Hi. University labs and small survey outfits keep asking us for a bare quadcopter frame with tall landing gear, which they fit with their own motors, electronics and camera and repair themselves. I want it in the catalogue at about €90, so it can't cost more than €35 to make. Count on 3,000 a year. We have lathes, mills, presses, routers, saws, printers and moulding machines, and the usual outside people for castings, sheet metal, coating, tube and fasteners.

It has to carry 1.9 kg of drives, battery and camera, flying at about 2.5 kg, and weigh under 700 g bare. Each motor pulls 12 N; every mount must take 24 N upward without a permanent set. A landing on one side, 74 N, mustn't hurt it. Propellers go up to 11 inch, with at least 80 mm between tips. Motors are 28 to 35 mm across, with M3 holes on 16 x 19 or 19 x 25 mm crosses and a 7 mm clip turning under the base. Each has a speed controller up to 40 x 22 x 11 mm, with 3.5 mm leads, that needs moving air. Flight controllers and power boards have M3 holes at 45 x 45 mm; the flight controller sits on soft dampers and needs shelter from knocks.

Camera mounts clip to two 10 mm rods at 60 mm centres. Leave 60 mm of free rod at the nose and 160 mm down to the ground, and keep motor buzz out of the picture. Packs run from 101 x 35 x 28 to 150 x 50 x 45 mm and 0.7 kg, and must shift 20 mm tailward for balance. It's used outdoors, stands in a 300 mm high locker, and travels in a 650 x 200 x 150 mm bag with propellers and landing gear off. A hex key and spanner are fine for packing, but the landing gear must come off by hand.

The designer's answer:

**Spread wide, packed narrow**

An 11 inch propeller is 279 mm across. With 80 mm between tips, neighbouring motors stand at least 359 mm apart, or 508 mm on the diagonal. I take 550 mm, which puts neighbours at 389 mm and leaves 110 mm of air.

Opened out, such a frame is about 450 mm square, and the bag is 200 mm wide. Arms that unbolt would fit, but every trip would mean unplugging four sets of leads. Arms that fold down would hang about 260 mm below their hinges, and the bag is only 150 mm deep. So the arms swing flat, the front pair to the nose and the rear pair to the tail. Folded, the frame is 586 mm long and no wider than its 134 mm hub.

The hinge needs almost no parts of its own. Each arm root lies between two hub plates. An M3 screw 45 mm from the centre is the pivot, and a second one 24 mm further out runs in curved slots whose ends stop the arm at 0 and 45 degrees. Tightening both squeezes the plates on the tube. A separate hinge block would add four pieces and their mass. The price is that folding takes a hex key and a spanner, which the brief allows. The fold is moved by hand.

**Arms and motor mounts**

A flat arm in the plate material is hopeless: 24 N acting 206 mm beyond the lock screw is 4.9 N m, and a strip 18 by 2 mm has a section modulus of 12 mm³, so it would see about 400 MPa. A 14 mm square aluminium tube with a 1.5 mm wall keeps about 220 mm³ even through its screw holes, so it sees 22 MPa. Its 11 mm bore leaves 4 mm at each side of an M3 screw, enough for the 3.5 mm leads. They run to the middle of the hub, where a fold hardly moves them. The tube is 6063-T6, sawn, drilled and anodised. All four arms are drilled in one jig, and both ends alike, so a tube fits either way round.

The tube stops 71 mm short of the motor. A motor plate under it and a vented plate over it carry on outward, 14 mm apart, and the speed controller lies between them in the propeller's wash. It has 45 mm between the tube's end and the outer spacers. At those spacers the motor plate alone carries 24 N × 23.5 mm = 564 N mm on about 18 mm³, or 31 MPa.

**Plates, and what the price does to them**

Carbon or glass-epoxy sheet would be the strong choice. At €35 for the whole kit I choose 2 mm phenolic laminate for five of the seven kinds of plate. It is cheaper, lighter than glass-epoxy, and kind to cutters. Routing suits 3,000 a year: no tools to pay off, and each material nests on one sheet thickness. It asks for inside corners of 2 mm or so and slots of at least 3 mm.

Phenolic is too weak where the arms enter the hub. I estimate up to 64 MPa there at 24 N. For a lasting load I allow phenolic 50 MPa, which corresponds to about 19 N, or 1.6 times full thrust. That falls short of the 24 N, so the two hub plates are glass-epoxy, for which I allow 150 MPa. They add about 30 g, and a higher price that has to be worked out against the €35.

Above the hub, a deck stands on 14 mm spacers and takes the flight controller on its 45 mm pattern. A slotted cover on three 25 mm posts shelters it. A power board fits the same pattern on the upper hub plate. The tube height, the hub gap, the controller bay and the deck gap are all 14 mm, so one spacer serves sixteen places.

**Rails in rubber**

The camera mounts fix the rails: 10 mm tubes at 60 mm centres. I buy them in carbon, 8 mm bore and 310 mm long, at 13.6 g each; aluminium of the same section would weigh 24 g. A rigid clamp would pass the motors' vibration straight on, so each rail sits in two EPDM rings, in moulded hangers under the lower plate. A ring grips by a 9.5 mm lip at each end, outside the hanger, where the rubber can swell. Ahead of the front rings, 78 mm of rail is free.

The rails' axes lie 187.5 mm above the floor. At that level the leg hooks pass 0.75 mm under the tips of the fold screws.

**Landing on one skid**

The 74 N comes up 147.5 mm from the centre, and the rails are only 30 mm out. Two arches share it, 37 N each. A separate leg clipped to one rail would have to hold 37 N × 117.5 mm = 4.35 N m by friction on a 10 mm tube, which is 870 N at its surface. It would simply turn. So two legs and the beam between them are one moulding that hangs on both rails. The near rail is then pushed up with 110 N and the far one pulled down with 73 N.

That pull rules out clips that snap on from below. The hooks open sideways instead, with closed tops and floors, and a sprung leaf shuts the left one. To take an arch off, one unstraps the pack, draws the skids, presses the leaf, shifts the arch 8.5 mm and lowers it. A peg in a slot of the lower plate sets its place along the rails.

The arch is PA6-GF30. Its beam is 8.5 mm deep and sees 4.35 N m on about 118 mm³, or 37 MPa. Everything is shaped along the mould's pull, so this largest tool needs no slides. The skids are glass fibre tube, 8 by 5 mm: 74 N in the middle of a 104 mm span gives 45 MPa. The rail sees about 54 MPa.

**The pack**

The battery plate hangs under the rails on four closed eyes, so a landing can't unclip it. Open clips would rely on nylon staying sprung. An O-ring in each eye gives the drag, about 35 N in all by estimate, or 5 g on the largest pack. The holder moves 4.5 mm forward and 22.5 mm back before it meets the leg hooks. A long pack passes 4.5 mm under the arches.

**Assembly and service**

Spacers and hangers go on the lower plate, then the finished arms, the upper plate and the fold screws, then deck and cover. The battery holder is held between the hangers while the rails are pushed through rings and eyes from the nose, and the rails are capped. The arches hook on, and the skids are pushed through their feet from the tail. Lock nuts hold the folds; the other metal threads get thread lock. The deck covers the front pivot screws, so their friction is set before it goes on. To take out an arm, the deck comes off first, then the upper plate is loosened and the arm's two fold screws are drawn.

**Check against the brief**

- Bare mass under 700 g: met, about 630 g, so 1.9 kg of equipment brings it to 2.5 kg.
- 24 N on each mount without a set: not fully shown. By estimate the hub plates see 64 of the 150 MPa I allow them, the motor plates 31 of 50 MPa at the outer spacers. Their narrower necks at the tube's end and the slotted vented plates are still to be calculated.
- 74 N on one skid: not met at the skid's ends, and still to be tested midway. Skid, beam and rail have margin when it lands midway between the arches; the lower plate round the hangers is the place to watch, and its stress has to be worked out before release. On a skid's tail end, 74 N would put 174 N on the rear arch and about 173 MPa in its beam, too much for damp nylon: the beam must be deeper or the skid shorter.
- Propeller gap of 80 mm: met, 110 mm.
- Motor patterns and clip: met, with slots for holes on 16 to 31 mm circles and an 8 mm hole.
- Speed controllers and leads: they fit; cooling is to be tested.
- Boards at 45 mm, with shelter: met, with 9 mm eyes for the dampers and the cover 25 mm above the deck.
- Camera: met for 60 mm of rod (78 mm) and 160 mm of height (182.5 mm). Vibration is to be tested.
- Packs and 20 mm of trim: met, with 56 mm of strap overlap on the largest pack and 22.5 mm of travel. With a 0.7 kg pack in a 2.5 kg craft that moves the balance point by only 6 mm, so a heavy camera needs its pack strapped off centre too.
- Locker: met, 266 mm over the cover's screws.
- Bag: met, 586 by 134 by about 125 mm with the straps hanging.
- Landing gear off by hand: met in layout; the effort is to be tested.
- Outdoor use: to be tested, above all damp at the laminate's cut edges.
- €35: not costed; the whole kit must be priced first. Phenolic sheet, one arm drilling, one spacer and a slide-free arch mould serve it; the glass-epoxy hub plates work against it.

Some weak spots stay open. A level drop from more than about 17 cm may break a leg, by estimate. The legs sway when dragged fore and aft. I have to ask the buyer whether both will do; if not, the arches must be stronger and stiffer. Only the feet's grip holds the skids lengthwise, so the tube is held to ±0.05 mm and its seat to ±0.06 mm. And the battery holder comes off only when the rails are drawn.

design.py (build123d, millimetres) builds the pieces and their assembly, and ends with product, the parts list, where each made piece names the folder of its shop programs. Its other words: bodies: what moves as one, the first standing still; joins: how the copies of a body hold; joints: a tree, each at 0 in the pose drawn; holds_by: the pair that keeps a setting, or hand, or load; flexible: thin and springy; stops: copies that meet at the end of a range; order: each copy with the way it comes from, and how far; show: about six seconds of the product at work; in_place: wound, tied or threaded where it sits; limbs: a latch, tab or flap that bends as part of its piece; carries: the load of its use; yearly: how many are made in a year; spec: the ratings, loads, sizes and flows of such a product; tools: tool points with their payload; tolerances: datums, sizes and fits that matter, by piece.

FILE: design.py
"""The nose points to -y."""
import math

from build123d import *


# ---- Main sizes and levels
MOTOR_R = 275  # hub centre to motor axis
SHEET = 2
ROUTED_R = 2  # corners of routed plates and their windows
SLOT_W = 3  # vents and strap slots
TUBE, TUBE_R = 14, 1  # square arm tube
TUBE_WALL = 1.5  # bears its M3 screws at 0.5 N m without sleeves, so the bore stays open for the power leads
SPACER_D, SPACER_L = 5, TUBE  # round M2.5 spacer
POST_D, POST_L = 6, 25  # round M3 spacer
LOWER_Z = 202  # undersides of the plates
ARM_Z = LOWER_Z + SHEET
UPPER_Z = ARM_Z + TUBE
DECK_Z = UPPER_Z + SHEET + SPACER_L
COVER_Z = DECK_Z + SHEET + POST_L

# ---- Fasteners
M3, M3_HOLE, M3_PITCH = 3, 3.4, 0.5
M25, M25_HOLE, M25_PITCH = 2.5, 2.9, 0.45
FOLD_SCREW_L, TIP_SCREW_L, SPACER_SCREW_L = 25, 22, 6
SPACER_EDGE, SPACER_LEAD = 0.2, 0.3  # chamfers outside, and at the thread
WASHER_D, WASHER_BORE, WASHER_T = 9, 3.2, 0.8  # ISO 7093 M3
NUT_AF, NUT_H, LOCK_NUT_H = 5.5, 2.4, 4  # ISO 4032 M3, and ISO 10511 M3 with its nylon insert
FORMING_L, FORMING_HEAD, FORMING_RIM, FORMING_PITCH = 8, 4.7, 0.15, 1.1  # countersunk 2.5 mm screw for plastics
PILOT_D, PILOT_DEPTH = 2.15, 7  # its cored hole in glass-filled nylon
COUNTERSINK_D = 5.5  # ISO 15065

# ---- Arm folds
PIVOT_R = 45  # hub centre to pivot, on the diagonal
BOLT_PITCH = 24  # pivot to lock screw, and between the two screws at the tip
FOLD = 45  # folded, the arm lies along the rails
ARM_L, ARM_END = 165, 6  # ARM_END: end of the tube to its first hole
# Heading of the open arm, and the sense in which it folds. Left and right are as one faces the nose.
ARMS = {"front left": (225, 1), "front right": (315, -1), "rear right": (45, 1), "rear left": (135, -1)}

# ---- Hub plates
HUB_HALF_W = 67
UPPER_HALF_L, UPPER_NOSE, UPPER_SIDE = 75, 44, 52  # half length; half lengths of the end and side edges
LOWER_HALF_L, LOWER_NOSE, LOWER_SIDE = 80, 39, 54
HUB_CORNER_R = 4
WINDOW_R0, WINDOW_R1 = 45, 58  # ring of windows
WINDOW_RIB, WINDOW_ARM_RIB = 9, 21
UPPER_BORE, LOWER_WAY, LOWER_WAY_R = 30, 48, 10  # cable ways in the middle; the lower is a square with its sides toward the arms
BOARD_PITCH = 45  # 45 x 45 mm M3 pattern of flight controllers and power boards
HUB_SPACERS = [(0, -68), (60, 0), (0, 68), (-60, 0)]

# ---- Deck and cover
DECK_HALF_W, DECK_FRONT, DECK_BACK = 62, -43, 23
DECK_TAIL_HALF_W, DECK_TAIL, DECK_SHOULDER = 23.5, 72, (40, 33)
DECK_CORNER_R = 3.5
DECK_SPACERS = [(-58, -39), (58, -39), (20, 68), (-20, 68)]
DECK_BOARD_Y, DECK_EYE = -3, 9  # middle of the controller's pattern; side of its square eyes
DECK_SLOTS = [(58, -7, 50), (52, -7, 50), (20, DECK_BOARD_Y, 20), (14, DECK_BOARD_Y, 30)]  # x, y, length
DECK_AERIAL = (5.5, -33)
COVER_POSTS = [(0, -38), (14.5, 30), (-14.5, 30)]
COVER_HALF_W, COVER_FRONT, COVER_BACK = 47, -42, 34
COVER_SIDE, COVER_BACK_HALF_W = (-14, 15), 27
COVER_SIDE_R, COVER_BACK_R = 20, 12
COVER_SLOTS, COVER_SLOT_PITCH, COVER_SLOT_Y = (38, 57, 77, 86, 86, 86, 86, 77, 57, 38), 6.2, -3.5

# ---- Motor plate and vented plate: x runs outward from the motor axis
TIP_END = PIVOT_R - ARM_END + ARM_L - MOTOR_R
TIP_BOLTS = [(TIP_END - ARM_END - BOLT_PITCH, 0), (TIP_END - ARM_END, 0)]
NECK_X, NECK_HALF_W = -106, 9
FLARE_X, BAY_X, BAY_HALF_W = -72, -65, 16.5
TIP_SPACERS = [(-23.5, 13.5), (-23.5, -13.5)]
PAD_D, SHAFT_HOLE = 41, 8  # the hole clears the DIN 6799 clip that turns with a motor's 4 mm shaft
MOTOR_SLOT_W = 3.2  # M3 motor screws: 16 x 19 and 19 x 25 crosses, up to 30 mm
MOTOR_SLOT_R0, MOTOR_SLOT_R1, MOTOR_SLOT_R2 = 8, 15.5, 12.5  # inner end; outer end of the long and the short slots
TAB_X, TAB_HALF_W = 31, 12
TAB_SLOT_X, TAB_SLOT_L, TAB_SLOT_W, TAB_SLOT_R = 25.5, 20, 6, 2.5
TAB_HOLE = (18.5, 8.5)
TIE_X, TIE_Y, TIE_L = (-58, -32), 13, 5.5
VENT_END, VENT_SCOOP = -20, -24.5  # tips of the two ears; bottom of the scoop between them
VENT_X, VENT_PITCH, VENT_R, VENT_RIB = -67.5, 6, 30, 1.6
VENT_REACH = (10, 11, 12, 13, 12, 11, 10)

# ---- Payload rails: 10 mm tubes at 60 mm centres, the standard of clip-on gimbals
RAIL_D, RAIL_BORE, RAIL_L, RAIL_X, RAIL_Y = 10, 8, 310, 30, -4
RAIL_Z = 187.5
TUBE_CHAMFER = 0.5  # lead-in on the ends of rails and skids
HANGER_Y, HANGER_W, HANGER_D = 75.5, 7, 22
HANGER_BORE = 14
HANGER_SCREW_X, HANGER_BOSS_W = 6.5, 6
RING_D, RING_FLANGE = 20, 2
RING_BEAD = 0.8  # behind the hanger
RING_GRIP, RING_LIP_L = 0.5, 1.5  # a lip in each end is so much under the rail; it is free to swell, and grips with about 15 N
RING_PLAY, RING_WAIST_L = 0.1, 6  # inside the hanger the rubber isn't squeezed
CAP_D, CAP_H = 11.5, 3
CAP_SHANK_L, CAP_BORE, CAP_FLOOR, CAP_GRIP = 7, 5, 2, 0.1  # hollow shank, tight in the rail
CAP_BEAD, CAP_BEAD_R, CAP_BEAD_Z = 0.25, 0.8, (-2.5, -5)  # two rings round the shank
DRAFT = 1

# ---- Landing gear: the arch is drawn in x and y, with the floor at y = 0
SKID_D, SKID_BORE, SKID_L, SKID_X, SKID_Y = 8, 5, 365, 147.5, 19
ARCH_Y, ARCH_W, ARCH_WEB, ARCH_FLANGE = (-43, 61), 10, 2.4, 3
BOW_CENTRE, BOW_R, LEG_T = (-12, 22), 157.5, 5  # inner edge of each leg; thickness of the shin
KNEE, SHOULDER = (103, 150), (48.5, 192)
SADDLE_Y, SADDLE_X, SADDLE_R = 182, 44.5, 5  # beam under the hooks
CROWN_X, CROWN_R = 31, 60  # where the bow runs into the beam's underside
FORK_X, FORK_ANGLE = 54, 51.5  # the long window between the chords: its top end, and its low end round the bow
KNEE_HOLE, KNEE_HOLE_D = (99.5, 143), 4.5

# ---- Feet: sprung collars, open inward. The skid is pushed through lengthwise, and can't pass the throat.
FOOT_L, FOOT_LIP, FOOT_FLARE = 12, (7, 5.5), 11
FOOT_ROOT = 55  # angle round the skid at which the jaw leaves the leg
JAW, MOUTH_ANGLE = 2.3, 20
ANKLE_POCKET, ANKLE_POCKET_D = (-1, 7.5), 3  # cores the ankle from both faces; its place from the skid's axis
SKID_SEAT, SKID_THROAT = 7.85, 5.6  # drawn as moulded, smaller than the skid, so the fitted jaw presses on it
SKID_BAND, SEAT_BAND = 0.05, 0.06  # plus or minus, on the skid's outside and on its moulded seat, since only the jaws' grip holds it
SKID_Z = SKID_SEAT / 2 + JAW

# ---- Rail hooks. Both open sideways, toward +x, so a landing loads their closed tops and floors, and a latch shuts the left one.
HOOK_SEAT, HOOK_L = RAIL_D + 0.1, 17  # a slip fit, so that the stiff hooks go on and off by hand
HOOK_BACK, HOOK_TOP, HOOK_FLOOR, HOOK_FLARE = 4.5, 2.5, 3.2, 2.5  # walls behind, over and under the rail; flare of the root
HOOK_LIP, HOOK_LEAD = 3, (0.8, 0.3)  # reach past the rail's axis, and the lead-in
HOOK_RELIEF = 0.5  # the right hook stands so much back, and the left one alone locates the arch
LATCH_T, LATCH_ROOT_R, LATCH_LEAN = 2.2, 1.5, 0.6  # a leaf from the right hook's back that butts the left rail; the draft leaves it 2 thick
LATCH_PLAY, LATCH_BEVEL = 0.8, 0.8  # to the rail, and off the tip's top edge: when a landing bends the beam, the tip dips under the rail's flank and isn't pinched
LATCH_GAP, LATCH_SWING = 0.3, 9  # to the beam, which it passes when pressed down by so many degrees
PEG_W, PEG_T, PEG_PLAY = 4, 5, 0.75  # on the right hook: it stands free in a slot of the lower plate, and keeps the arch's place along the rails
UNHOOK = HOOK_LIP + RAIL_D / 2 + 0.5  # the sideways move that frees both rails
HOOKS_X = (-RAIL_X, RAIL_X - HOOK_RELIEF)
PEG_X = HOOKS_X[1] - (HOOK_SEAT + HOOK_BACK) / 2

# ---- Battery holder for packs from 101 x 35 x 28 to 150 x 50 x 45 (0.7 kg)
TRAY_W, TRAY_L, TRAY_Z = 76, 68, 169  # a long pack passes 4.5 under the arches
TRAY_WINDOW = (9, 11, 24)  # x of its middle, width, length
CLIP_W, CLIP_Y, CLIP_BOSS_W, CLIP_FOOT = 8, 26, 6.5, (15, 2.5)
EYE_BORE, EYE_WALL = RAIL_D + 0.3, 2.2  # each clip is a closed eye that slides on its rail
EYE_NECK = [(6, -4), (CLIP_BOSS_W / 2, -10)]  # from the eye to the stem
O_RING_BORE, O_RING_CORD = 9, 2  # stretched on the rail in a slot of each eye; the four hold the trim with about 35 N
O_RING_SLOT_W, O_RING_SLOT_D, O_RING_CRADLE = 2.3, 14.4, 0.9
STRAP_X, STRAP_Y, STRAP_W, STRAP_L, STRAP_T = 20, 19, 20, 250, 1  # round the largest pack, 56 of the length overlap
STRAP_SLACK = [(4, -3), (9, -11), (18, -23), (33, -27), (43, -18), (37, -4)]  # the empty loop, from the plate's underside


def both_sides(points):
    """A closed outline from its right half."""
    return [*points, *((-x, y) for x, y in reversed(points) if x)]


def about_x(points):
    """A closed outline from its half at +y."""
    return [*points, *((x, -y) for x, y in reversed(points) if y)]


def polar(radius, angle, centre=(0, 0)):
    return (centre[0] + radius * math.cos(math.radians(angle)), centre[1] + radius * math.sin(math.radians(angle)))


def nearest(sketch, points):
    return [sketch.vertices().sort_by_distance((x, y, 0))[0] for x, y in points]


PIVOTS = {name: polar(PIVOT_R, heading) for name, (heading, _) in ARMS.items()}
HANGERS = [(sx * RAIL_X, sy * HANGER_Y) for sy in (-1, 1) for sx in (-1, 1)]
HANGER_SCREWS = [(x + s * HANGER_SCREW_X, y) for x, y in HANGERS for s in (-1, 1)]
CLIPS = [(sx * RAIL_X, sy * CLIP_Y) for sy in (-1, 1) for sx in (-1, 1)]


# ---- Routed plates
def hub_sketch(half_l, nose, side, end_windows):
    """What both hub plates share: windows, pivot holes, lock slots and spacer holes."""
    with BuildSketch() as windows:
        Circle(WINDOW_R1)
        Circle(WINDOW_R0, mode=Mode.SUBTRACT)
        for angle, rib in ((0, WINDOW_RIB), (90, WINDOW_RIB), (45, WINDOW_ARM_RIB), (135, WINDOW_ARM_RIB)):
            Rectangle(3 * WINDOW_R1, rib, rotation=angle, mode=Mode.SUBTRACT)
        if not end_windows:  # the lower plate stays whole where the rails hang from it
            add([w for w in windows.faces() if abs(w.center().Y) > abs(w.center().X)], mode=Mode.SUBTRACT)
        fillet(windows.vertices(), ROUTED_R)
    with BuildSketch() as plate:
        Polygon(*both_sides([(nose, -half_l), (HUB_HALF_W, -side), (HUB_HALF_W, side), (nose, half_l)]), align=None)
        fillet(plate.vertices(), HUB_CORNER_R)
        add(windows.sketch, mode=Mode.SUBTRACT)
        for name, (heading, sense) in ARMS.items():
            SlotArc(Edge.make_three_point_arc(*(polar(BOLT_PITCH, heading + sense * FOLD * k / 2, PIVOTS[name]) for k in range(3))), M3_HOLE, mode=Mode.SUBTRACT)
        with Locations(*PIVOTS.values()):
            Circle(M3_HOLE / 2, mode=Mode.SUBTRACT)
        with Locations(*HUB_SPACERS):
            Circle(M25_HOLE / 2, mode=Mode.SUBTRACT)
    return plate.sketch


def make_lower_plate():
    with BuildPart() as plate:
        extrude(hub_sketch(LOWER_HALF_L, LOWER_NOSE, LOWER_SIDE, end_windows=False), SHEET)
        with Locations(*((x, y, SHEET) for x, y in HANGER_SCREWS)):  # the heads lie sunk, so that the arms fold over them
            CounterSinkHole(M25_HOLE / 2, COUNTERSINK_D / 2, counter_sink_angle=90)
        with BuildSketch():
            RectangleRounded(LOWER_WAY, LOWER_WAY, LOWER_WAY_R, rotation=45)
            with Locations(*((PEG_X - UNHOOK / 2, y) for y in ARCH_Y)):  # for the pegs of the leg arches
                RectangleRounded(PEG_W + UNHOOK + 2 * ROUTED_R, PEG_T + 2 * PEG_PLAY, ROUTED_R)
        extrude(amount=SHEET, mode=Mode.SUBTRACT)
    return plate.part


def make_upper_plate():
    with BuildPart() as plate:
        extrude(hub_sketch(UPPER_HALF_L, UPPER_NOSE, UPPER_SIDE, end_windows=True), SHEET)
        Hole(UPPER_BORE / 2)
        with Locations(*DECK_SPACERS):
            Hole(M25_HOLE / 2)
        with GridLocations(BOARD_PITCH, BOARD_PITCH, 2, 2):  # for a power board
            Hole(M3_HOLE / 2)
    return plate.part


def make_deck():
    with BuildPart() as deck:
        with BuildSketch() as outline:
            Polygon(*both_sides([(DECK_HALF_W, DECK_FRONT), (DECK_HALF_W, DECK_BACK), (DECK_SHOULDER[0], DECK_BACK),
                                 (DECK_TAIL_HALF_W, DECK_SHOULDER[1]), (DECK_TAIL_HALF_W, DECK_TAIL)]), align=None)
            fillet(outline.vertices(), DECK_CORNER_R)
            for x, y, length in DECK_SLOTS:
                with Locations((x, y), (-x, y)):
                    SlotOverall(length, SLOT_W, rotation=90, mode=Mode.SUBTRACT)
            with Locations((0, DECK_BOARD_Y)), GridLocations(BOARD_PITCH, BOARD_PITCH, 2, 2):  # eyes for the controller's dampers
                RectangleRounded(DECK_EYE, DECK_EYE, ROUTED_R, rotation=45, mode=Mode.SUBTRACT)
        extrude(amount=SHEET)
        with Locations(*DECK_SPACERS, *both_sides([DECK_AERIAL])):
            Hole(M25_HOLE / 2)
        with Locations(*COVER_POSTS):
            Hole(M3_HOLE / 2)
    return deck.part


def make_cover():
    front, back = COVER_SIDE
    with BuildPart() as cover:
        with BuildSketch() as outline:
            with BuildLine():
                ThreePointArc((-COVER_HALF_W, front), (0, COVER_FRONT), (COVER_HALF_W, front))
                Polyline(*both_sides([(COVER_HALF_W, front), (COVER_HALF_W, back), (COVER_BACK_HALF_W, COVER_BACK)]))
            make_face()
            fillet(nearest(outline, both_sides([(COVER_HALF_W, front)])), COVER_SIDE_R)
            fillet(nearest(outline, both_sides([(COVER_HALF_W, back), (COVER_BACK_HALF_W, COVER_BACK)])), COVER_BACK_R)
            for k, length in enumerate(COVER_SLOTS):
                with Locations((0, COVER_SLOT_Y + (k - (len(COVER_SLOTS) - 1) / 2) * COVER_SLOT_PITCH)):
                    SlotOverall(length, SLOT_W, mode=Mode.SUBTRACT)
        extrude(amount=SHEET)
        with Locations(*COVER_POSTS):
            Hole(M3_HOLE / 2)
    return cover.part


NECK = [(NECK_X, NECK_HALF_W), (FLARE_X, NECK_HALF_W), (BAY_X, BAY_HALF_W)]


def make_motor_plate():
    with BuildPart() as plate:
        with BuildSketch() as outline:
            Polygon(*about_x([*NECK, (0, BAY_HALF_W), (0, TAB_HALF_W), (TAB_X, TAB_HALF_W)])[::-1], align=None)
            Circle(PAD_D / 2)
            fillet([v for v in outline.vertices() if abs(v.Y) > 1], ROUTED_R)
            for first, reach in ((0, MOTOR_SLOT_R1), (45, MOTOR_SLOT_R2)):
                with PolarLocations((MOTOR_SLOT_R0 + reach) / 2, 4, first):
                    SlotCenterToCenter(reach - MOTOR_SLOT_R0, MOTOR_SLOT_W, mode=Mode.SUBTRACT)
            with Locations((TAB_SLOT_X, 0)):
                RectangleRounded(TAB_SLOT_W, TAB_SLOT_L, TAB_SLOT_R, mode=Mode.SUBTRACT)
            with Locations(*about_x([(x, TIE_Y) for x in TIE_X])):  # cable ties round the speed controller
                SlotOverall(TIE_L, SLOT_W, mode=Mode.SUBTRACT)
        extrude(amount=SHEET)
        Hole(SHAFT_HOLE / 2)
        with Locations(*TIP_BOLTS):
            Hole(M3_HOLE / 2)
        with Locations(*TIP_SPACERS, *about_x([TAB_HOLE])):
            Hole(M25_HOLE / 2)
    return plate.part


def make_vented_plate():
    ear = TIP_SPACERS[0][1] - 2
    with BuildPart() as plate:
        with BuildSketch() as outline:
            with BuildLine():
                Polyline(*about_x([(VENT_END, ear), (VENT_END, BAY_HALF_W), *NECK[::-1]]))
                ThreePointArc((VENT_END, -ear), (VENT_SCOOP, 0), (VENT_END, ear))  # clears the motor's bell
            make_face()
            fillet(outline.vertices(), ROUTED_R)
            for k, reach in enumerate(VENT_REACH):
                centre = (VENT_X + k * VENT_PITCH + VENT_R, 0)
                a0, a1 = (math.degrees(math.asin(y / VENT_R)) for y in ((VENT_RIB + SLOT_W) / 2, reach - SLOT_W / 2))
                for side in (1, -1):
                    SlotArc(Edge.make_three_point_arc(*(polar(VENT_R, 180 - side * a, centre) for a in (a0, (a0 + a1) / 2, a1))), SLOT_W, mode=Mode.SUBTRACT)
        extrude(amount=SHEET)
        with Locations(*TIP_BOLTS):
            Hole(M3_HOLE / 2)
        with Locations(*TIP_SPACERS):
            Hole(M25_HOLE / 2)
    return plate.part


def make_battery_plate():
    x, width, length = TRAY_WINDOW
    with BuildPart() as plate:
        with BuildSketch():
            RectangleRounded(TRAY_W, TRAY_L, ROUTED_R)
            with GridLocations(2 * STRAP_X, 2 * STRAP_Y, 2, 2):  # for 20 mm hook-and-loop straps
                SlotOverall(STRAP_W + SLOT_W + 1, SLOT_W, rotation=90, mode=Mode.SUBTRACT)
            with GridLocations(2 * x, 2 * STRAP_Y - SLOT_W, 2, 2):
                RectangleRounded(width, length, SLOT_W, mode=Mode.SUBTRACT)
        extrude(amount=SHEET)
        with Locations(*((x, y, SHEET) for x, y in CLIPS)):  # sunk in the face that the pack lies against
            CounterSinkHole(M25_HOLE / 2, COUNTERSINK_D / 2, counter_sink_angle=90)
    return plate.part


# ---- Arms
ARM_HOLES = [0, BOLT_PITCH, ARM_L - 2 * ARM_END - BOLT_PITCH, ARM_L - 2 * ARM_END]


def make_arm():
    """The pivot is the origin. Both ends are drilled alike, so it fits either way round. Leads pass its screws in 4 mm at each side."""
    with BuildPart() as arm:
        with BuildSketch(Plane.YZ.offset(-ARM_END)):
            RectangleRounded(TUBE, TUBE, TUBE_R)
            Rectangle(TUBE - 2 * TUBE_WALL, TUBE - 2 * TUBE_WALL, mode=Mode.SUBTRACT)
        extrude(amount=ARM_L)
        with Locations(*((x, 0) for x in ARM_HOLES)):
            Hole(M3_HOLE / 2)
    return arm.part


# ---- Mouldings
def drafted(sketch, width):
    """The sketch extruded to both sides of the parting plane z = 0, with draft."""
    with BuildPart() as body:
        extrude(sketch, width / 2, dir=(0, 0, 1))
        draft([f for f in body.faces() if abs(f.normal_at().Z) < 0.5], Plane.XY, DRAFT)
        mirror(about=Plane.XY)
    return body.part


HANGER_H = LOWER_Z - RAIL_Z


def make_rail_hanger():
    with BuildSketch() as outline:
        Circle(HANGER_D / 2)
        with Locations((-HANGER_SCREW_X, HANGER_H), (HANGER_SCREW_X, HANGER_H)):
            Rectangle(HANGER_BOSS_W, 2 * HANGER_H)
    with BuildPart() as hanger:
        add(drafted(outline.sketch, HANGER_W))
        split(bisect_by=Plane.ZX.offset(HANGER_H), keep=Keep.BOTTOM)  # flat seats, formed by the slide
        Hole(HANGER_BORE / 2)
        with Locations(Plane.ZX.offset(HANGER_H)), Locations((0, -HANGER_SCREW_X), (0, HANGER_SCREW_X)):
            Hole(PILOT_D / 2, PILOT_DEPTH)
    return hanger.part


RING_L = HANGER_W + 2 * RING_FLANGE


def make_rubber_ring():
    """Pushed into the hanger from outside, until the bead snaps out behind it."""
    end, seat, lip = RING_L / 2, HANGER_BORE / 2, (RAIL_D - RING_GRIP) / 2
    bore = [((RAIL_D + RING_PLAY) / 2, RING_WAIST_L / 2), (lip, end - RING_LIP_L), (lip, end)]
    with BuildPart() as ring:
        with BuildSketch(Plane.XZ) as section:
            Polygon(*about_x(bore[::-1]), (seat - 0.5, -end), (seat + RING_BEAD, -HANGER_W / 2 - 0.5), (seat + RING_BEAD, -HANGER_W / 2),
                    (seat, -HANGER_W / 2), (seat, HANGER_W / 2), (RING_D / 2, HANGER_W / 2), (RING_D / 2, end), align=None)
            fillet(nearest(section, [(RING_D / 2, end)]), 0.75 * RING_FLANGE)
            chamfer(nearest(section, about_x([(lip, end)])), 0.5)
        revolve(axis=Axis.Z)
    return ring.part


def make_rail_cap():
    with BuildPart() as cap:
        with BuildSketch(Plane.XZ) as section:
            shank = (RAIL_BORE + CAP_GRIP) / 2
            core = CAP_BORE / 2 - CAP_SHANK_L * math.tan(math.radians(2 * DRAFT))
            Polygon((0, CAP_H), (0, CAP_H - CAP_FLOOR), (core, CAP_H - CAP_FLOOR), (CAP_BORE / 2, -CAP_SHANK_L), (shank, -CAP_SHANK_L), (shank, 0), (CAP_D / 2, 0), (CAP_D / 2 - 0.1, CAP_H), align=None)
            fillet(nearest(section, [(CAP_D / 2, CAP_H)]), 1)
            chamfer(nearest(section, [(shank, -CAP_SHANK_L)]), 0.6)
            with Locations(*((shank + CAP_BEAD - CAP_BEAD_R, z) for z in CAP_BEAD_Z)):
                Circle(CAP_BEAD_R)
        revolve(axis=Axis.Z)
    return cap.part


CLIP_DROP = RAIL_Z - TRAY_Z - SHEET


def o_ring_slot():
    """The room across the eye of a battery clip: open at the top and the sides, with a cradle that centres the O-ring."""
    floor = O_RING_SLOT_D / 2 - O_RING_CRADLE
    with BuildPart() as slot:
        with BuildSketch():
            Circle(O_RING_SLOT_D / 2)
            with Locations((0, -floor)):
                Rectangle(2 * RAIL_D, 2 * RAIL_D, align=(Align.CENTER, Align.MIN))
        extrude(amount=O_RING_SLOT_W / 2, both=True)
        draft(slot.faces().filter_by(Plane.XY), Plane.XZ.offset(O_RING_SLOT_D / 2), DRAFT / 2)
    return slot.part


def make_battery_clip():
    with BuildSketch() as outline:
        Circle(EYE_BORE / 2 + EYE_WALL)
        Polygon(*both_sides([(CLIP_BOSS_W / 2, -CLIP_DROP), *EYE_NECK[::-1]]), align=None)
        with Locations((0, -CLIP_DROP)):
            Rectangle(CLIP_FOOT[0], 2 * CLIP_FOOT[1])
        fillet(nearest(outline, both_sides([(CLIP_BOSS_W / 2, CLIP_FOOT[1] - CLIP_DROP), EYE_NECK[1]])), 1)
    slot = o_ring_slot()
    with BuildPart() as clip:
        add(drafted(outline.sketch, CLIP_W))
        split(bisect_by=Plane.ZX.offset(-CLIP_DROP))  # a flat seat, formed by a slide
        Hole(EYE_BORE / 2)
        add(slot, mode=Mode.SUBTRACT)
        with Locations(Plane.XZ.offset(CLIP_DROP)):
            Hole(PILOT_D / 2, PILOT_DEPTH)
    return clip.part


def on_bow(radius, x=None, y=None):
    """The point of the right leg's bow at that x, or at that y."""
    cx, cy = BOW_CENTRE
    return (x, cy + math.sqrt(radius ** 2 - (x - cx) ** 2)) if y is None else (cx + math.sqrt(radius ** 2 - (y - cy) ** 2), y)


SHIN_R = BOW_R + LEG_T
TO_KNEE = Vector(KNEE) - Vector(BOW_CENTRE)
SHIN_TOP = polar(SHIN_R, math.degrees(math.atan2(TO_KNEE.Y, TO_KNEE.X) - math.acos(SHIN_R / TO_KNEE.length)), BOW_CENTRE)
CROWN = on_bow(BOW_R, x=CROWN_X)
TOP_CHORD = [SHIN_TOP, KNEE, SHOULDER, (SADDLE_X, SHOULDER[1]), (SADDLE_X, SADDLE_Y)]


def between_chords(inset):
    """The right half of what lies between the upper and the lower chord, so far inside the arch's outline."""
    with BuildSketch() as under:
        with Locations(BOW_CENTRE):
            Circle(BOW_R + inset)
        Rectangle(4 * BOW_R, 2 * (CROWN[1] + inset), mode=Mode.INTERSECT)
    with BuildSketch() as room:
        Polygon(*both_sides(TOP_CHORD), align=None)
        offset(amount=-inset, kind=Kind.INTERSECTION)
        split(bisect_by=Plane.YZ)
        add(under.sketch, mode=Mode.SUBTRACT)
        fillet(nearest(room, [(SADDLE_X + inset, SADDLE_Y - inset)]), SADDLE_R + 1)
    return room.sketch


def foot_mouth():
    """The room in a foot, opening toward +y: the seat, the throat with a short land, and the flared mouth."""
    x, y = SKID_THROAT / 2, math.sqrt(SKID_SEAT ** 2 - SKID_THROAT ** 2) / 2 + 0.5
    with BuildSketch() as mouth:
        Circle(SKID_SEAT / 2)
        Polygon(*both_sides([(x, 0), (x, y), (x + SKID_SEAT * math.tan(math.radians(MOUTH_ANGLE)), y + SKID_SEAT)]), align=None)
    return mouth.sketch


def foot_clip():
    """The collar round the right skid: the leg stands on the skid, and the lower jaw is the spring."""
    top = SKID_Z + FOOT_FLARE
    with BuildSketch() as outline:
        with Locations((SKID_X, SKID_Z)):
            Circle(SKID_Z)
        Polygon((SKID_X, SKID_Z), polar(SKID_Z, FOOT_ROOT, (SKID_X, SKID_Z)), on_bow(SHIN_R - 0.3, y=top), on_bow(BOW_R + 0.3, y=top),
                (SKID_X - FOOT_LIP[0], SKID_Z + FOOT_LIP[1] + 1), (SKID_X - FOOT_LIP[0], SKID_Z + FOOT_LIP[1] - 1), align=None)
    with BuildSketch(Plane.YZ) as side:
        Polygon(*about_x([(-1, FOOT_L), (SKID_Z + FOOT_LIP[1], FOOT_L), (SKID_Z + FOOT_LIP[1], FOOT_L / 2 + 0.5), (top + 1, ARCH_W / 2 - 1)])[::-1], align=None)
    with BuildPart() as foot:
        add(drafted(outline.sketch, FOOT_L))
        extrude(side.sketch, 2 * SKID_X, dir=(1, 0, 0), mode=Mode.INTERSECT)
    return foot.part


def rail_hook():
    """A stiff hook round the rail at the origin. Its floor is the beam's upper flange, made wider."""
    seat, (lead_x, lead_y) = HOOK_SEAT / 2, HOOK_LEAD
    back, top, root = -seat - HOOK_BACK, seat + HOOK_TOP, -seat - 1
    base = -seat - HOOK_FLOOR
    with BuildSketch() as outline:
        Polygon((HOOK_LIP, base), (HOOK_LIP, top), (back, top), (back, root + HOOK_FLARE), (back - HOOK_FLARE, root), (back - HOOK_FLARE, base), align=None)
        fillet(nearest(outline, [(back, top)]), seat)
        fillet(nearest(outline, [(HOOK_LIP, top), (HOOK_LIP, base), (back - HOOK_FLARE, base)]), 1)
    with BuildSketch() as mouth:
        Circle(seat)
        Polygon(*about_x([(0, seat), (HOOK_LIP - lead_x, seat), (HOOK_LIP + lead_x, seat + 2 * lead_y)])[::-1], align=None)
    with BuildPart() as hook:
        add(drafted(outline.sketch, HOOK_L))
        extrude(mouth.sketch, HOOK_L, both=True, mode=Mode.SUBTRACT)
    return hook.part


LATCH_TIP, LATCH_ROOT, LATCH_Z = -RAIL_X + RAIL_D / 2 + LATCH_PLAY, HOOKS_X[1] - HOOK_SEAT / 2 - HOOK_BACK, ARCH_W / 2 + LATCH_GAP


def latch_leaf():
    """It lies in front of the beam, level with the rails' axes. The rail presses it down on the way in, and a finger does to let go."""
    root = LATCH_ROOT + LATCH_LEAN / 2  # inside the hook's back
    with BuildPart() as leaf:
        with BuildSketch() as outline:
            with Locations((LATCH_TIP, RAIL_Z)):
                Rectangle(root - LATCH_TIP, LATCH_T, align=(Align.MIN, Align.CENTER))
            with Locations((root, RAIL_Z)):
                Rectangle(1, LATCH_T + 3 * LATCH_ROOT_R, align=(Align.MIN, Align.CENTER))
            fillet(nearest(outline, [(root, RAIL_Z + side * LATCH_T / 2) for side in (1, -1)]), LATCH_ROOT_R)
            chamfer(nearest(outline, [(LATCH_TIP, RAIL_Z + LATCH_T / 2)]), LATCH_BEVEL)
        extrude(amount=HOOK_L / 2)
        draft([f for f in leaf.faces() if abs(f.normal_at().Z) < 0.5], Plane.XY, DRAFT)
        with BuildSketch(Plane.XZ.offset(-RAIL_Z)):
            Polygon((LATCH_TIP - 1, 0), (LATCH_ROOT, 0), (LATCH_ROOT - LATCH_LEAN, LATCH_Z), (LATCH_TIP - 1, LATCH_Z), align=None)
        extrude(amount=RAIL_D, both=True, mode=Mode.SUBTRACT)
    return leaf.part


PEG_TOP = ARM_Z - 0.5


def make_leg_arch():
    """Two legs and the beam between them. It is offered up beside the rails and pushed sideways until its latch springs up."""
    ankle = SKID_Z + SKID_D / 2 + 1
    with BuildSketch() as outline:
        with BuildLine():
            Line((0, CROWN[1]), CROWN)
            RadiusArc(CROWN, on_bow(BOW_R, y=ankle), BOW_R)
            Line(on_bow(BOW_R, y=ankle), on_bow(SHIN_R, y=ankle))
            RadiusArc(on_bow(SHIN_R, y=ankle), SHIN_TOP, -SHIN_R)
            Polyline(*TOP_CHORD, (0, SADDLE_Y), (0, CROWN[1]))
        make_face()
        fillet(nearest(outline, TOP_CHORD[1:3]), 2 * ARCH_FLANGE)
        fillet(nearest(outline, TOP_CHORD[3:4]), 1)
        fillet(nearest(outline, TOP_CHORD[4:]), SADDLE_R)
        fillet(nearest(outline, [CROWN]), CROWN_R)
        mirror(about=Plane.YZ)
    with BuildSketch() as hollow:
        add(between_chords(ARCH_FLANGE))
        fillet([hollow.vertices().sort_by(Axis.Y)[k] for k in (0, -1)], 0.7)
        mirror(about=Plane.YZ)
    with BuildSketch() as window:
        add(between_chords(ARCH_FLANGE - 0.3))
        Polygon(BOW_CENTRE, polar(2 * BOW_R, FORK_ANGLE, BOW_CENTRE), on_bow(2 * BOW_R, x=0), align=None, mode=Mode.INTERSECT)
        split(bisect_by=Plane.YZ.offset(FORK_X))
        fillet(window.vertices(), ARCH_FLANGE + 1)
    with BuildSketch() as web:
        add(between_chords(ARCH_FLANGE / 2))
        add(window.sketch, mode=Mode.SUBTRACT)
        with Locations(KNEE_HOLE):
            Circle(KNEE_HOLE_D / 2, mode=Mode.SUBTRACT)
        mirror(about=Plane.YZ)
    with BuildSketch() as peg:
        with Locations((PEG_X, RAIL_Z)):
            Rectangle(PEG_W, PEG_TOP - RAIL_Z, align=(Align.CENTER, Align.MIN))
        chamfer(peg.vertices().group_by(Axis.Y)[-1], 0.5)
    foot, hook, leaf = foot_clip(), rail_hook(), latch_leaf()
    with BuildPart() as arch:
        add(drafted(outline.sketch - hollow.sketch, ARCH_W))
        extrude(web.sketch, ARCH_WEB / 2, both=True)
        add([foot, foot.mirror(Plane.YZ)])
        for side in (1, -1):
            extrude(Pos(side * SKID_X, SKID_Z) * Rot(Z=side * 90) * foot_mouth(), FOOT_L, both=True, mode=Mode.SUBTRACT)
        for side in (1, -1):
            with BuildSketch(Plane.XY.offset(side * ARCH_WEB / 2)), Locations(*both_sides([(SKID_X + ANKLE_POCKET[0], SKID_Z + ANKLE_POCKET[1])])):
                Circle(ANKLE_POCKET_D / 2)
            extrude(amount=side * FOOT_L / 2, taper=-DRAFT, mode=Mode.SUBTRACT)
        with Locations(*((x, RAIL_Z) for x in HOOKS_X)):
            add(hook)
        add([leaf, drafted(peg.sketch, PEG_T)])
    return arch.part


# ---- Bought parts
def tube_length(d, bore, length):
    with BuildPart() as tube:
        Cylinder(d / 2, length)
        chamfer(tube.edges().filter_by(GeomType.CIRCLE), TUBE_CHAMFER)
        Hole(bore / 2)
    return tube.part


def make_rail():
    return tube_length(RAIL_D, RAIL_BORE, RAIL_L)


def make_skid():
    return tube_length(SKID_D, SKID_BORE, SKID_L)


def round_spacer(d, thread, length):
    """Aluminium, threaded right through."""
    with BuildPart() as spacer:
        Cylinder(d / 2, length, align=(Align.CENTER, Align.CENTER, Align.MIN))
        chamfer(spacer.edges().filter_by(GeomType.CIRCLE), SPACER_EDGE)
        Hole(thread / 2)
        chamfer(spacer.edges().filter_by(GeomType.CIRCLE).sort_by(SortBy.RADIUS)[:2], SPACER_LEAD)
    return spacer.part


def make_spacer():
    return round_spacer(SPACER_D, M25, SPACER_L)


def make_cover_post():
    return round_spacer(POST_D, M3, POST_L)


def make_o_ring():
    with BuildPart() as ring:
        Torus((O_RING_BORE + O_RING_CORD) / 2, O_RING_CORD / 2)
    return ring.part


def make_cap_screw(d, length):
    """ISO 4762."""
    head, key = {M25: (4.5, 2), M3: (5.5, 2.5)}[d]
    with BuildPart() as screw:
        Cylinder(head / 2, d, align=(Align.CENTER, Align.CENTER, Align.MIN))
        chamfer(screw.edges().filter_by(GeomType.CIRCLE).sort_by(Axis.Z)[-1], d / 10)
        Cylinder(d / 2, length, align=(Align.CENTER, Align.CENTER, Align.MAX))
        with BuildSketch(Plane.XY.offset(d)):
            RegularPolygon(key / 2, 6, major_radius=False)
        extrude(amount=-0.55 * d, mode=Mode.SUBTRACT)
    return screw.part


FORMING_HEAD_H = FORMING_RIM + (FORMING_HEAD - M25) / 2


def make_forming_screw():
    with BuildPart() as screw:
        with BuildSketch(Plane.XZ):
            Polygon((0, 0), (0, -FORMING_L), (PILOT_D / 2 - 0.2, -FORMING_L), (M25 / 2, 1 - FORMING_L), (M25 / 2, -FORMING_HEAD_H),
                    (FORMING_HEAD / 2, -FORMING_RIM), (FORMING_HEAD / 2, 0), align=None)
        revolve(axis=Axis.Z)
        with BuildSketch():
            for angle in (0, 90):
                Rectangle(M25, 0.6, rotation=angle)
        extrude(amount=-1, mode=Mode.SUBTRACT)
    return screw.part


def make_washer():
    with BuildPart() as washer:
        Cylinder(WASHER_D / 2, WASHER_T, align=(Align.CENTER, Align.CENTER, Align.MIN))
        Hole(WASHER_BORE / 2)
    return washer.part


def make_tip_nut():
    with BuildPart() as nut:
        with BuildSketch():
            RegularPolygon(NUT_AF / 2, 6, major_radius=False)
        extrude(amount=NUT_H)
        Hole(M3 / 2)
    return nut.part


def make_lock_nut():
    with BuildPart() as nut:
        add(make_tip_nut())
        Cylinder(NUT_AF / 2 - 0.15, LOCK_NUT_H, align=(Align.CENTER, Align.CENTER, Align.MIN))
        fillet(nut.edges().filter_by(GeomType.CIRCLE).sort_by(Axis.Z)[-1], 0.5)
        Hole(M3 / 2)
    return nut.part


def make_strap():
    """Closed through two slots of the battery plate, with its slack hanging to one side."""
    x, under, over = STRAP_X - (SLOT_W - STRAP_T) / 2, -STRAP_T / 2, SHEET + STRAP_T / 2
    with BuildPart() as strap:
        with BuildSketch(Plane.XZ):
            with BuildLine():
                Polyline((RAIL_X, under), (x, under), (x, over), (-x, over), (-x, under), (-x / 2, under))
                Spline((-x / 2, under), *STRAP_SLACK, (RAIL_X, under), tangents=((1, 0), (-1, 0)))
            middle = make_face(mode=Mode.PRIVATE)
            offset(middle, STRAP_T / 2, mode=Mode.ADD)
            offset(middle, -STRAP_T / 2, mode=Mode.SUBTRACT)
        extrude(amount=STRAP_W / 2, both=True)
    return strap.part

# ---- Places
DOWN, ALONG_Y = Rot(180, 0, 0), Rot(90, 0, 0)
ROOTS = [Rot(Z=heading) * Pos(PIVOT_R, 0, ARM_Z) for heading, _ in ARMS.values()]
TIPS = [Rot(Z=heading) * Pos(MOTOR_R, 0, ARM_Z) for heading, _ in ARMS.values()]
FOLD_BOLTS = [root * Pos(x, 0) for x in (0, BOLT_PITCH) for root in ROOTS]  # four pivots, then four locks
TIP_BOLT_PLACES = [tip * Pos(*p) for tip in TIPS for p in TIP_BOLTS]
SPACERS = [*(tip * Pos(*p) for tip in TIPS for p in TIP_SPACERS), *(Pos(*p, ARM_Z) for p in HUB_SPACERS), *(Pos(*p, UPPER_Z + SHEET) for p in DECK_SPACERS)]
POSTS = [Pos(*p, DECK_Z + SHEET) for p in COVER_POSTS]
SUNK = (COUNTERSINK_D - FORMING_HEAD) / 2 - FORMING_RIM
TRAY = Pos(Z=TRAY_Z)

if __name__ == "__main__":
    arm, spacer, post, washer = make_arm(), make_spacer(), make_cover_post(), make_washer()
    lock_nut, tip_nut = make_lock_nut(), make_tip_nut()
    motor_plate, vented_plate, strap, o_ring = make_motor_plate(), make_vented_plate(), make_strap(), make_o_ring()
    hanger, ring, rail, cap = make_rail_hanger(), make_rubber_ring(), make_rail(), make_rail_cap()
    arch, skid, clip, forming_screw = make_leg_arch(), make_skid(), make_battery_clip(), make_forming_screw()
    fold_screw, tip_screw = make_cap_screw(M3, FOLD_SCREW_L), make_cap_screw(M3, TIP_SCREW_L)
    spacer_screw, post_screw = make_cap_screw(M25, SPACER_SCREW_L), make_cap_screw(M3, SPACER_SCREW_L)
    assembly = Compound(children=[
        Pos(Z=LOWER_Z) * make_lower_plate(),  # Lower plate-1
        Pos(Z=UPPER_Z) * make_upper_plate(),  # Upper plate-1
        Pos(Z=DECK_Z) * make_deck(),  # Deck-1
        Pos(Z=COVER_Z) * make_cover(),  # Cover-1
        *[root * Pos(Z=TUBE / 2) * arm for root in ROOTS[:2]],  # Front arm
        *[root * Pos(Z=TUBE / 2) * arm for root in ROOTS[2:]],  # Rear arm
        *[tip * Pos(Z=-SHEET) * motor_plate for tip in TIPS],  # Motor plate
        *[tip * Pos(Z=TUBE) * vented_plate for tip in TIPS],  # Vented plate
        *[place * spacer for place in SPACERS],  # Spacer
        *[place * post for place in POSTS],  # Cover post
        *[place * Pos(Z=-SHEET) * DOWN * spacer_screw for place in SPACERS],  # Spacer screw, thread lock
        *[place * Pos(Z=SPACER_L + SHEET) * spacer_screw for place in SPACERS],  # Spacer screw, thread lock
        *[place * Pos(Z=-SHEET) * DOWN * post_screw for place in POSTS],  # Post screw, thread lock
        *[place * Pos(Z=POST_L + SHEET) * post_screw for place in POSTS],  # Post screw, thread lock
        *[place * Pos(Z=TUBE + SHEET + WASHER_T) * fold_screw for place in FOLD_BOLTS],  # Fold screw
        *[place * Pos(Z=TUBE + SHEET) * washer for place in FOLD_BOLTS],  # Washer
        *[place * Pos(Z=-SHEET) * DOWN * washer for place in FOLD_BOLTS],  # Washer
        *[place * Pos(Z=-SHEET - WASHER_T) * DOWN * lock_nut for place in FOLD_BOLTS],  # Lock nut
        *[place * Pos(Z=TUBE + SHEET) * tip_screw for place in TIP_BOLT_PLACES],  # Tip screw, thread lock
        *[place * Pos(Z=-SHEET) * DOWN * tip_nut for place in TIP_BOLT_PLACES],  # Tip nut
        *[Pos(*p, RAIL_Z) * ALONG_Y * hanger for p in HANGERS],  # Rail hanger
        *[Pos(x, y, RAIL_Z) * Rot(math.copysign(90, -y), 0, 0) * ring for x, y in HANGERS],  # Rubber ring
        *[Pos(*p, ARM_Z - SUNK) * forming_screw for p in HANGER_SCREWS],  # Countersunk screw
        *[Pos(s * RAIL_X, RAIL_Y, RAIL_Z) * ALONG_Y * rail for s in (-1, 1)],  # Rail
        *[Pos(s * RAIL_X, RAIL_Y + e * RAIL_L / 2, RAIL_Z) * Rot(-90 * e, 0, 0) * cap for e in (-1, 1) for s in (-1, 1)],  # Rail cap
        *[Pos(Y=y) * ALONG_Y * arch for y in ARCH_Y],  # Leg arch
        *[Pos(s * SKID_X, SKID_Y, SKID_Z) * ALONG_Y * skid for s in (-1, 1)],  # Skid
        TRAY * Pos(Z=SHEET) * DOWN * make_battery_plate(),  # Battery plate-1
        *[Pos(*p, RAIL_Z) * ALONG_Y * clip for p in CLIPS],  # Battery clip
        *[Pos(*p, RAIL_Z) * ALONG_Y * o_ring for p in CLIPS],  # Friction ring
        *[TRAY * Pos(*p, SUNK) * DOWN * forming_screw for p in CLIPS],  # Countersunk screw
        *[TRAY * Rot(Z=turn) * Pos(Y=-STRAP_Y) * strap for turn in (0, 180)],  # Battery strap
    ])


def copies(piece, *numbers):
    return [f"{piece}-{n}" for n in numbers]


def put(names, way, travel):
    return {"put": names, "from": list(way), "travel": travel}


UP, UNDER, NOSE, TAIL = (0, 0, 1), (0, 0, -1), (0, -1, 0), (0, 1, 0)
SPACER_SCREW, POST_SCREW, TIP_SCREW = "Spacer screw, thread lock", "Post screw, thread lock", "Tip screw, thread lock"  # the motors shake them, and they have no lock nuts
ARM_TUBES = copies("Front arm", 1, 2) + copies("Rear arm", 1, 2)
TOP_SCREW = len(SPACERS)  # the screws from above follow those from below


def arm_steps(k):
    """Arm k (1 to 4) with its motor mount."""
    pair = (2 * k - 1, 2 * k)
    return [{"put": [ARM_TUBES[k - 1]]},
            put(copies("Motor plate", k), UNDER, 20),
            put(copies("Spacer", *pair), UP, 20),
            put(copies(SPACER_SCREW, *pair), UNDER, 15),
            put(copies("Vented plate", k), UP, 20),
            put(copies(SPACER_SCREW, *(TOP_SCREW + n for n in pair)), UP, 15),
            put(copies(TIP_SCREW, *pair), UP, 30),
            put(copies("Tip nut", *pair), UNDER, 15)]


def arm_body(k):
    """The lock screw swings with the arm; the pivot screw stays with the hub."""
    return [name for step in arm_steps(k) for name in step["put"]] + [f"Fold screw-{4 + k}", f"Washer-{4 + k}", f"Washer-{12 + k}", f"Lock nut-{4 + k}"]


def spacer_steps(piece, screw, numbers):
    return [put(copies(piece, *numbers), UP, 30), put(copies(screw, *numbers), UNDER, 15)]


FOUR, EIGHT = range(1, 5), range(1, 9)
HUB_N, DECK_N = range(9, 13), range(13, 17)
HOLDER = ["Battery plate-1", *copies("Battery clip", *FOUR), *copies("Friction ring", *FOUR), *copies("Countersunk screw", *range(9, 13)), *copies("Battery strap", 1, 2)]
SLIDE = [ARCH_Y[0] + HOOK_L / 2 + CLIP_Y + CLIP_W / 2, ARCH_Y[1] - HOOK_L / 2 - CLIP_Y - CLIP_W / 2]
LAMINATE = {"material": "phenolic laminate", "finish": "#101012 plastic"}
HUB_LAMINATE = {**LAMINATE, "material": "glass fibre epoxy laminate"}  # the arm roots ask more than phenolic bears
NYLON = {"material": "PA6-GF30", "finish": "#18181a plastic"}


def bought_spacer(d, thread, pitch, length, grams):
    return {"bought": f"aluminium round spacer M{thread} x {length}, threaded, outside {d}", "material": "aluminium", "finish": "plain aluminium", "grams": grams,
            "threads": [{"male": False, "d": thread, "pitch": pitch, "from": [0, 0, 0], "to": [0, 0, length]}]}


# The kit has no electrics. The owner's speed controllers lie in the four vented bays, the flight controller on the deck, the pack under the battery plate.
# Leads run from each bay through the open arm to the middle of the hub, where a fold hardly moves them, and on through the cable ways of both hub plates.
product = {
    "name": "Folding quadcopter frame with landing gear",
    "yearly": 3000,
    "pieces": {
        "Lower plate": {"folder": "lower_plate", **HUB_LAMINATE},
        "Upper plate": {"folder": "upper_plate", **HUB_LAMINATE},
        "Deck": {"folder": "deck", **LAMINATE},
        "Cover": {"folder": "cover", **LAMINATE},
        "Motor plate": {"folder": "motor_plate", **LAMINATE},
        "Vented plate": {"folder": "vented_plate", **LAMINATE},
        "Battery plate": {"folder": "battery_plate", **LAMINATE},
        "Front arm": {"folder": "arm", "material": "aluminium 6063-T6", "finish": "#c46e12 anodised aluminium"},
        "Rear arm": {"folder": "arm", "material": "aluminium 6063-T6", "finish": "#141416 anodised aluminium"},
        "Rail hanger": {"folder": "rail_hanger", **NYLON},
        "Leg arch": {"folder": "leg_arch", **NYLON},
        "Battery clip": {"folder": "battery_clip", **NYLON},
        "Rubber ring": {"folder": "rubber_ring", "material": "rubber EPDM", "finish": "black rubber"},
        "Rail cap": {"folder": "rail_cap", "material": "TPE", "finish": "black rubber"},
        "Rail": {"bought": f"carbon fibre tube {RAIL_D} x {RAIL_BORE} x {RAIL_L}", "material": "carbon fibre", "finish": "#141416 plastic", "grams": 13.6},
        "Skid": {"bought": f"pultruded glass fibre tube {SKID_D} x {SKID_BORE} x {SKID_L}, outside held to +-{SKID_BAND}", "material": "glass fibre", "finish": "#141416 plastic", "grams": 21.5},
        "Battery strap": {"bought": f"hook-and-loop battery strap {STRAP_W} x {STRAP_L}, non-slip face", "material": "fabric", "finish": "#2a4f8c fabric", "grams": 5, "flexible": True},
        "Friction ring": {"bought": f"ORING {O_RING_BORE}x{O_RING_CORD}", "material": "rubber EPDM", "finish": "black rubber"},
        "Spacer": bought_spacer(SPACER_D, M25, M25_PITCH, SPACER_L, 0.59),
        "Cover post": bought_spacer(POST_D, M3, M3_PITCH, POST_L, 1.5),
        "Fold screw": {"bought": f"ISO4762 M3x{FOLD_SCREW_L}", "finish": "stainless steel"},
        TIP_SCREW: {"bought": f"ISO4762 M3x{TIP_SCREW_L}", "finish": "stainless steel"},
        SPACER_SCREW: {"bought": f"ISO4762 M2.5x{SPACER_SCREW_L}", "finish": "stainless steel"},
        POST_SCREW: {"bought": f"ISO4762 M3x{SPACER_SCREW_L}", "finish": "stainless steel"},
        "Countersunk screw": {"bought": f"countersunk thread-forming screw for plastics 2.5 x {FORMING_L}, cross recess", "material": "mild steel", "finish": "zinc steel", "grams": 0.3,
                              "threads": [{"male": True, "d": M25, "pitch": -FORMING_PITCH, "from": [0, 0, -FORMING_HEAD_H], "to": [0, 0, -FORMING_L]}]},
        "Washer": {"bought": "large or penny washer ISO7093 M3, 9 x 0.8, zinc steel", "material": "mild steel", "finish": "zinc steel", "grams": 0.35},
        "Lock nut": {"bought": "ISO10511 M3", "finish": "zinc steel"},
        "Tip nut": {"bought": "ISO4032 M3", "finish": "zinc steel"},
    },
    "tolerances": {"Leg arch": {"features": [{"at": [side * (SKID_X + SKID_SEAT / 2), SKID_Z, 0], "size": [-SEAT_BAND, SEAT_BAND]} for side in (1, -1)]}},
    "bodies": {"hub": ["Lower plate-1"], **{f"{name} arm": arm_body(k) for k, name in enumerate(ARMS, 1)}, "battery holder": HOLDER},
    "joins": [*([f"Rubber ring-{n}", f"Rail hanger-{n}", "snap"] for n in FOUR),
              *([f"Rubber ring-{n}", f"Rail-{2 - n % 2}", "press"] for n in FOUR),
              *([f"Rail cap-{n}", f"Rail-{2 - n % 2}", "press"] for n in FOUR),
              *([f"Leg arch-{n}", "Rail-1", "snap"] for n in (1, 2)),  # the latch; the other rail only lies in its hook
              *([f"Leg arch-{n}", f"Skid-{side}", "press"] for n in (1, 2) for side in (1, 2)),
              *([f"Battery strap-{n}", "Battery plate-1", "tie"] for n in (1, 2))],  # no knot: each passes two slots and closes on itself by hook and loop
    "limbs": [{"name": f"{name} leg latch", "of": f"Leg arch-{n}", "box": [[LATCH_TIP - 1, RAIL_Z - LATCH_T, LATCH_Z - 0.1], [LATCH_ROOT - LATCH_ROOT_R, RAIL_Z + LATCH_T, HOOK_L / 2 + 0.1]],
               "at": [LATCH_ROOT - LATCH_ROOT_R, y - (LATCH_Z + HOOK_L / 2) / 2, RAIL_Z], "axis": [0, -1, 0], "range": [0, LATCH_SWING]} for n, (name, y) in enumerate(zip(("front", "rear"), ARCH_Y), 1)],
    # Both hub plates clamp each arm. Its lock screw is eased for a fold and tightened after it; that turn is no joint here
    "joints": [*({"name": f"{name} fold", "type": "hinge", "on": "hub", "moves": f"{name} arm", "at": [*PIVOTS[name], ARM_Z], "axis": [0, 0, ARMS[name][1]],
                  "range": [0, FOLD], "holds_by": ["Upper plate-1", tube]} for name, tube in zip(ARMS, ARM_TUBES)),
               {"name": "battery slide", "type": "slide", "on": "hub", "moves": "battery holder", "at": [RAIL_X, 0, RAIL_Z], "axis": [0, 1, 0],
                "range": SLIDE, "holds_by": ["Friction ring-2", "Rail-2"]}],
    "stops": [*({"joint": f"{name} fold", "at": at, "between": [f"Fold screw-{4 + k}", "Upper plate-1"]} for k, name in enumerate(ARMS, 1) for at in (0, FOLD)),
              *({"joint": "battery slide", "at": at, "between": [f"Battery clip-{2 * n}", f"Leg arch-{n}"]} for n, at in enumerate(SLIDE, 1))],
    "order": [
        {"put": ["Lower plate-1"]},
        *spacer_steps("Spacer", SPACER_SCREW, HUB_N),
        *(step for n in FOUR for step in ({"group": f"hanger {n}", "steps": [{"put": [f"Rail hanger-{n}"]}, put([f"Rubber ring-{n}"], NOSE if n < 3 else TAIL, 15)]}, put([f"@hanger {n}"], UNDER, 25))),
        put(copies("Countersunk screw", *EIGHT), UP, 15),
        *(step for k in FOUR for step in ({"group": f"arm {k}", "steps": arm_steps(k)}, put([f"@arm {k}"], UP, 30))),
        {"group": "upper plate", "steps": [{"put": ["Upper plate-1"]}, *spacer_steps("Spacer", SPACER_SCREW, DECK_N)]},
        put(["@upper plate"], UP, 30),
        put(copies(SPACER_SCREW, *(TOP_SCREW + n for n in HUB_N)), UP, 25),
        put(copies("Washer", *EIGHT), UP, 25),
        put(copies("Fold screw", *EIGHT), UP, 45),
        put(copies("Washer", *range(9, 17)), UNDER, 30),
        put(copies("Lock nut", *EIGHT), UNDER, 30),
        {"group": "deck", "steps": [{"put": ["Deck-1"]}, *spacer_steps("Cover post", POST_SCREW, (1, 2, 3))]},
        put(["@deck"], UP, 30),
        put(copies(SPACER_SCREW, *(TOP_SCREW + n for n in DECK_N)), UP, 40),
        put(["Cover-1"], UP, 20),
        put(copies(POST_SCREW, 4, 5, 6), UP, 15),
        {"group": "battery holder", "steps": [{"put": ["Battery plate-1"]}, put(copies("Battery clip", *FOUR), UP, 25), put(copies("Countersunk screw", *range(9, 13)), UNDER, 15),
                                              put(copies("Friction ring", *FOUR), UP, 20), {"put": copies("Battery strap", 1, 2), "in_place": "threaded"}]},
        put(["@battery holder"], UNDER, 30),
        put(copies("Rail", 1, 2), NOSE, RAIL_L),  # through the rings and the holder's eyes, with about 80 N each
        put(copies("Rail cap", 1, 2), NOSE, 15),
        put(copies("Rail cap", 3, 4), TAIL, 15),
        {"put": copies("Leg arch", 1, 2), "path": [[-UNHOOK, 0, 0], [0, 0, -50]]},  # for packing they unclip again, with their latches pressed down
        put(copies("Skid", 1, 2), TAIL, SKID_L),
    ],
    "show": [{"move": {"front left fold": FOLD, "front right fold": FOLD}, "seconds": 1.2},
             {"move": {"rear left fold": FOLD, "rear right fold": FOLD}, "seconds": 1.2},
             {"move": {f"{name} fold": 0 for name in ARMS}, "seconds": 1.6},
             {"move": {"battery slide": SLIDE[1]}, "seconds": 1},
             {"move": {"battery slide": 0}, "seconds": 1}],
    # At 2.5 kg in all, the frame carries 1.9 kg: drives on the pads, the pack under its plate, a camera on the rails.
    "tools": [{"on": "Rail-2", "at": [RAIL_X, RAIL_Y, RAIL_Z], "payload_kg": 1.9}],
    "carries": [{"on": copies("Motor plate", *FOUR), "newtons": 6}, {"on": ["Battery plate-1"], "newtons": 7}, {"on": copies("Rail", 1, 2), "newtons": 6}],
    # The proof load of 24 N on each pad is twice a rotor's full thrust. The 74 N are a landing of 2.5 kg at 3 g on one skid.
    "spec": {"grams": 628, "size": [None, None, 265], "use": "outdoor", "mates": [["Upper plate-1", f"holes {BOARD_PITCH}"]],
             "loads": [*({"on": f"Motor plate-{k}", "newtons": 24, "way": [0, 0, 1], "at": [*polar(MOTOR_R, heading), ARM_Z]} for k, (heading, _) in enumerate(ARMS.values(), 1)),
                       {"on": "Skid-2", "newtons": 74, "way": [0, 0, 1], "at": [SKID_X, sum(ARCH_Y) / 2, SKID_Z]}]},
}
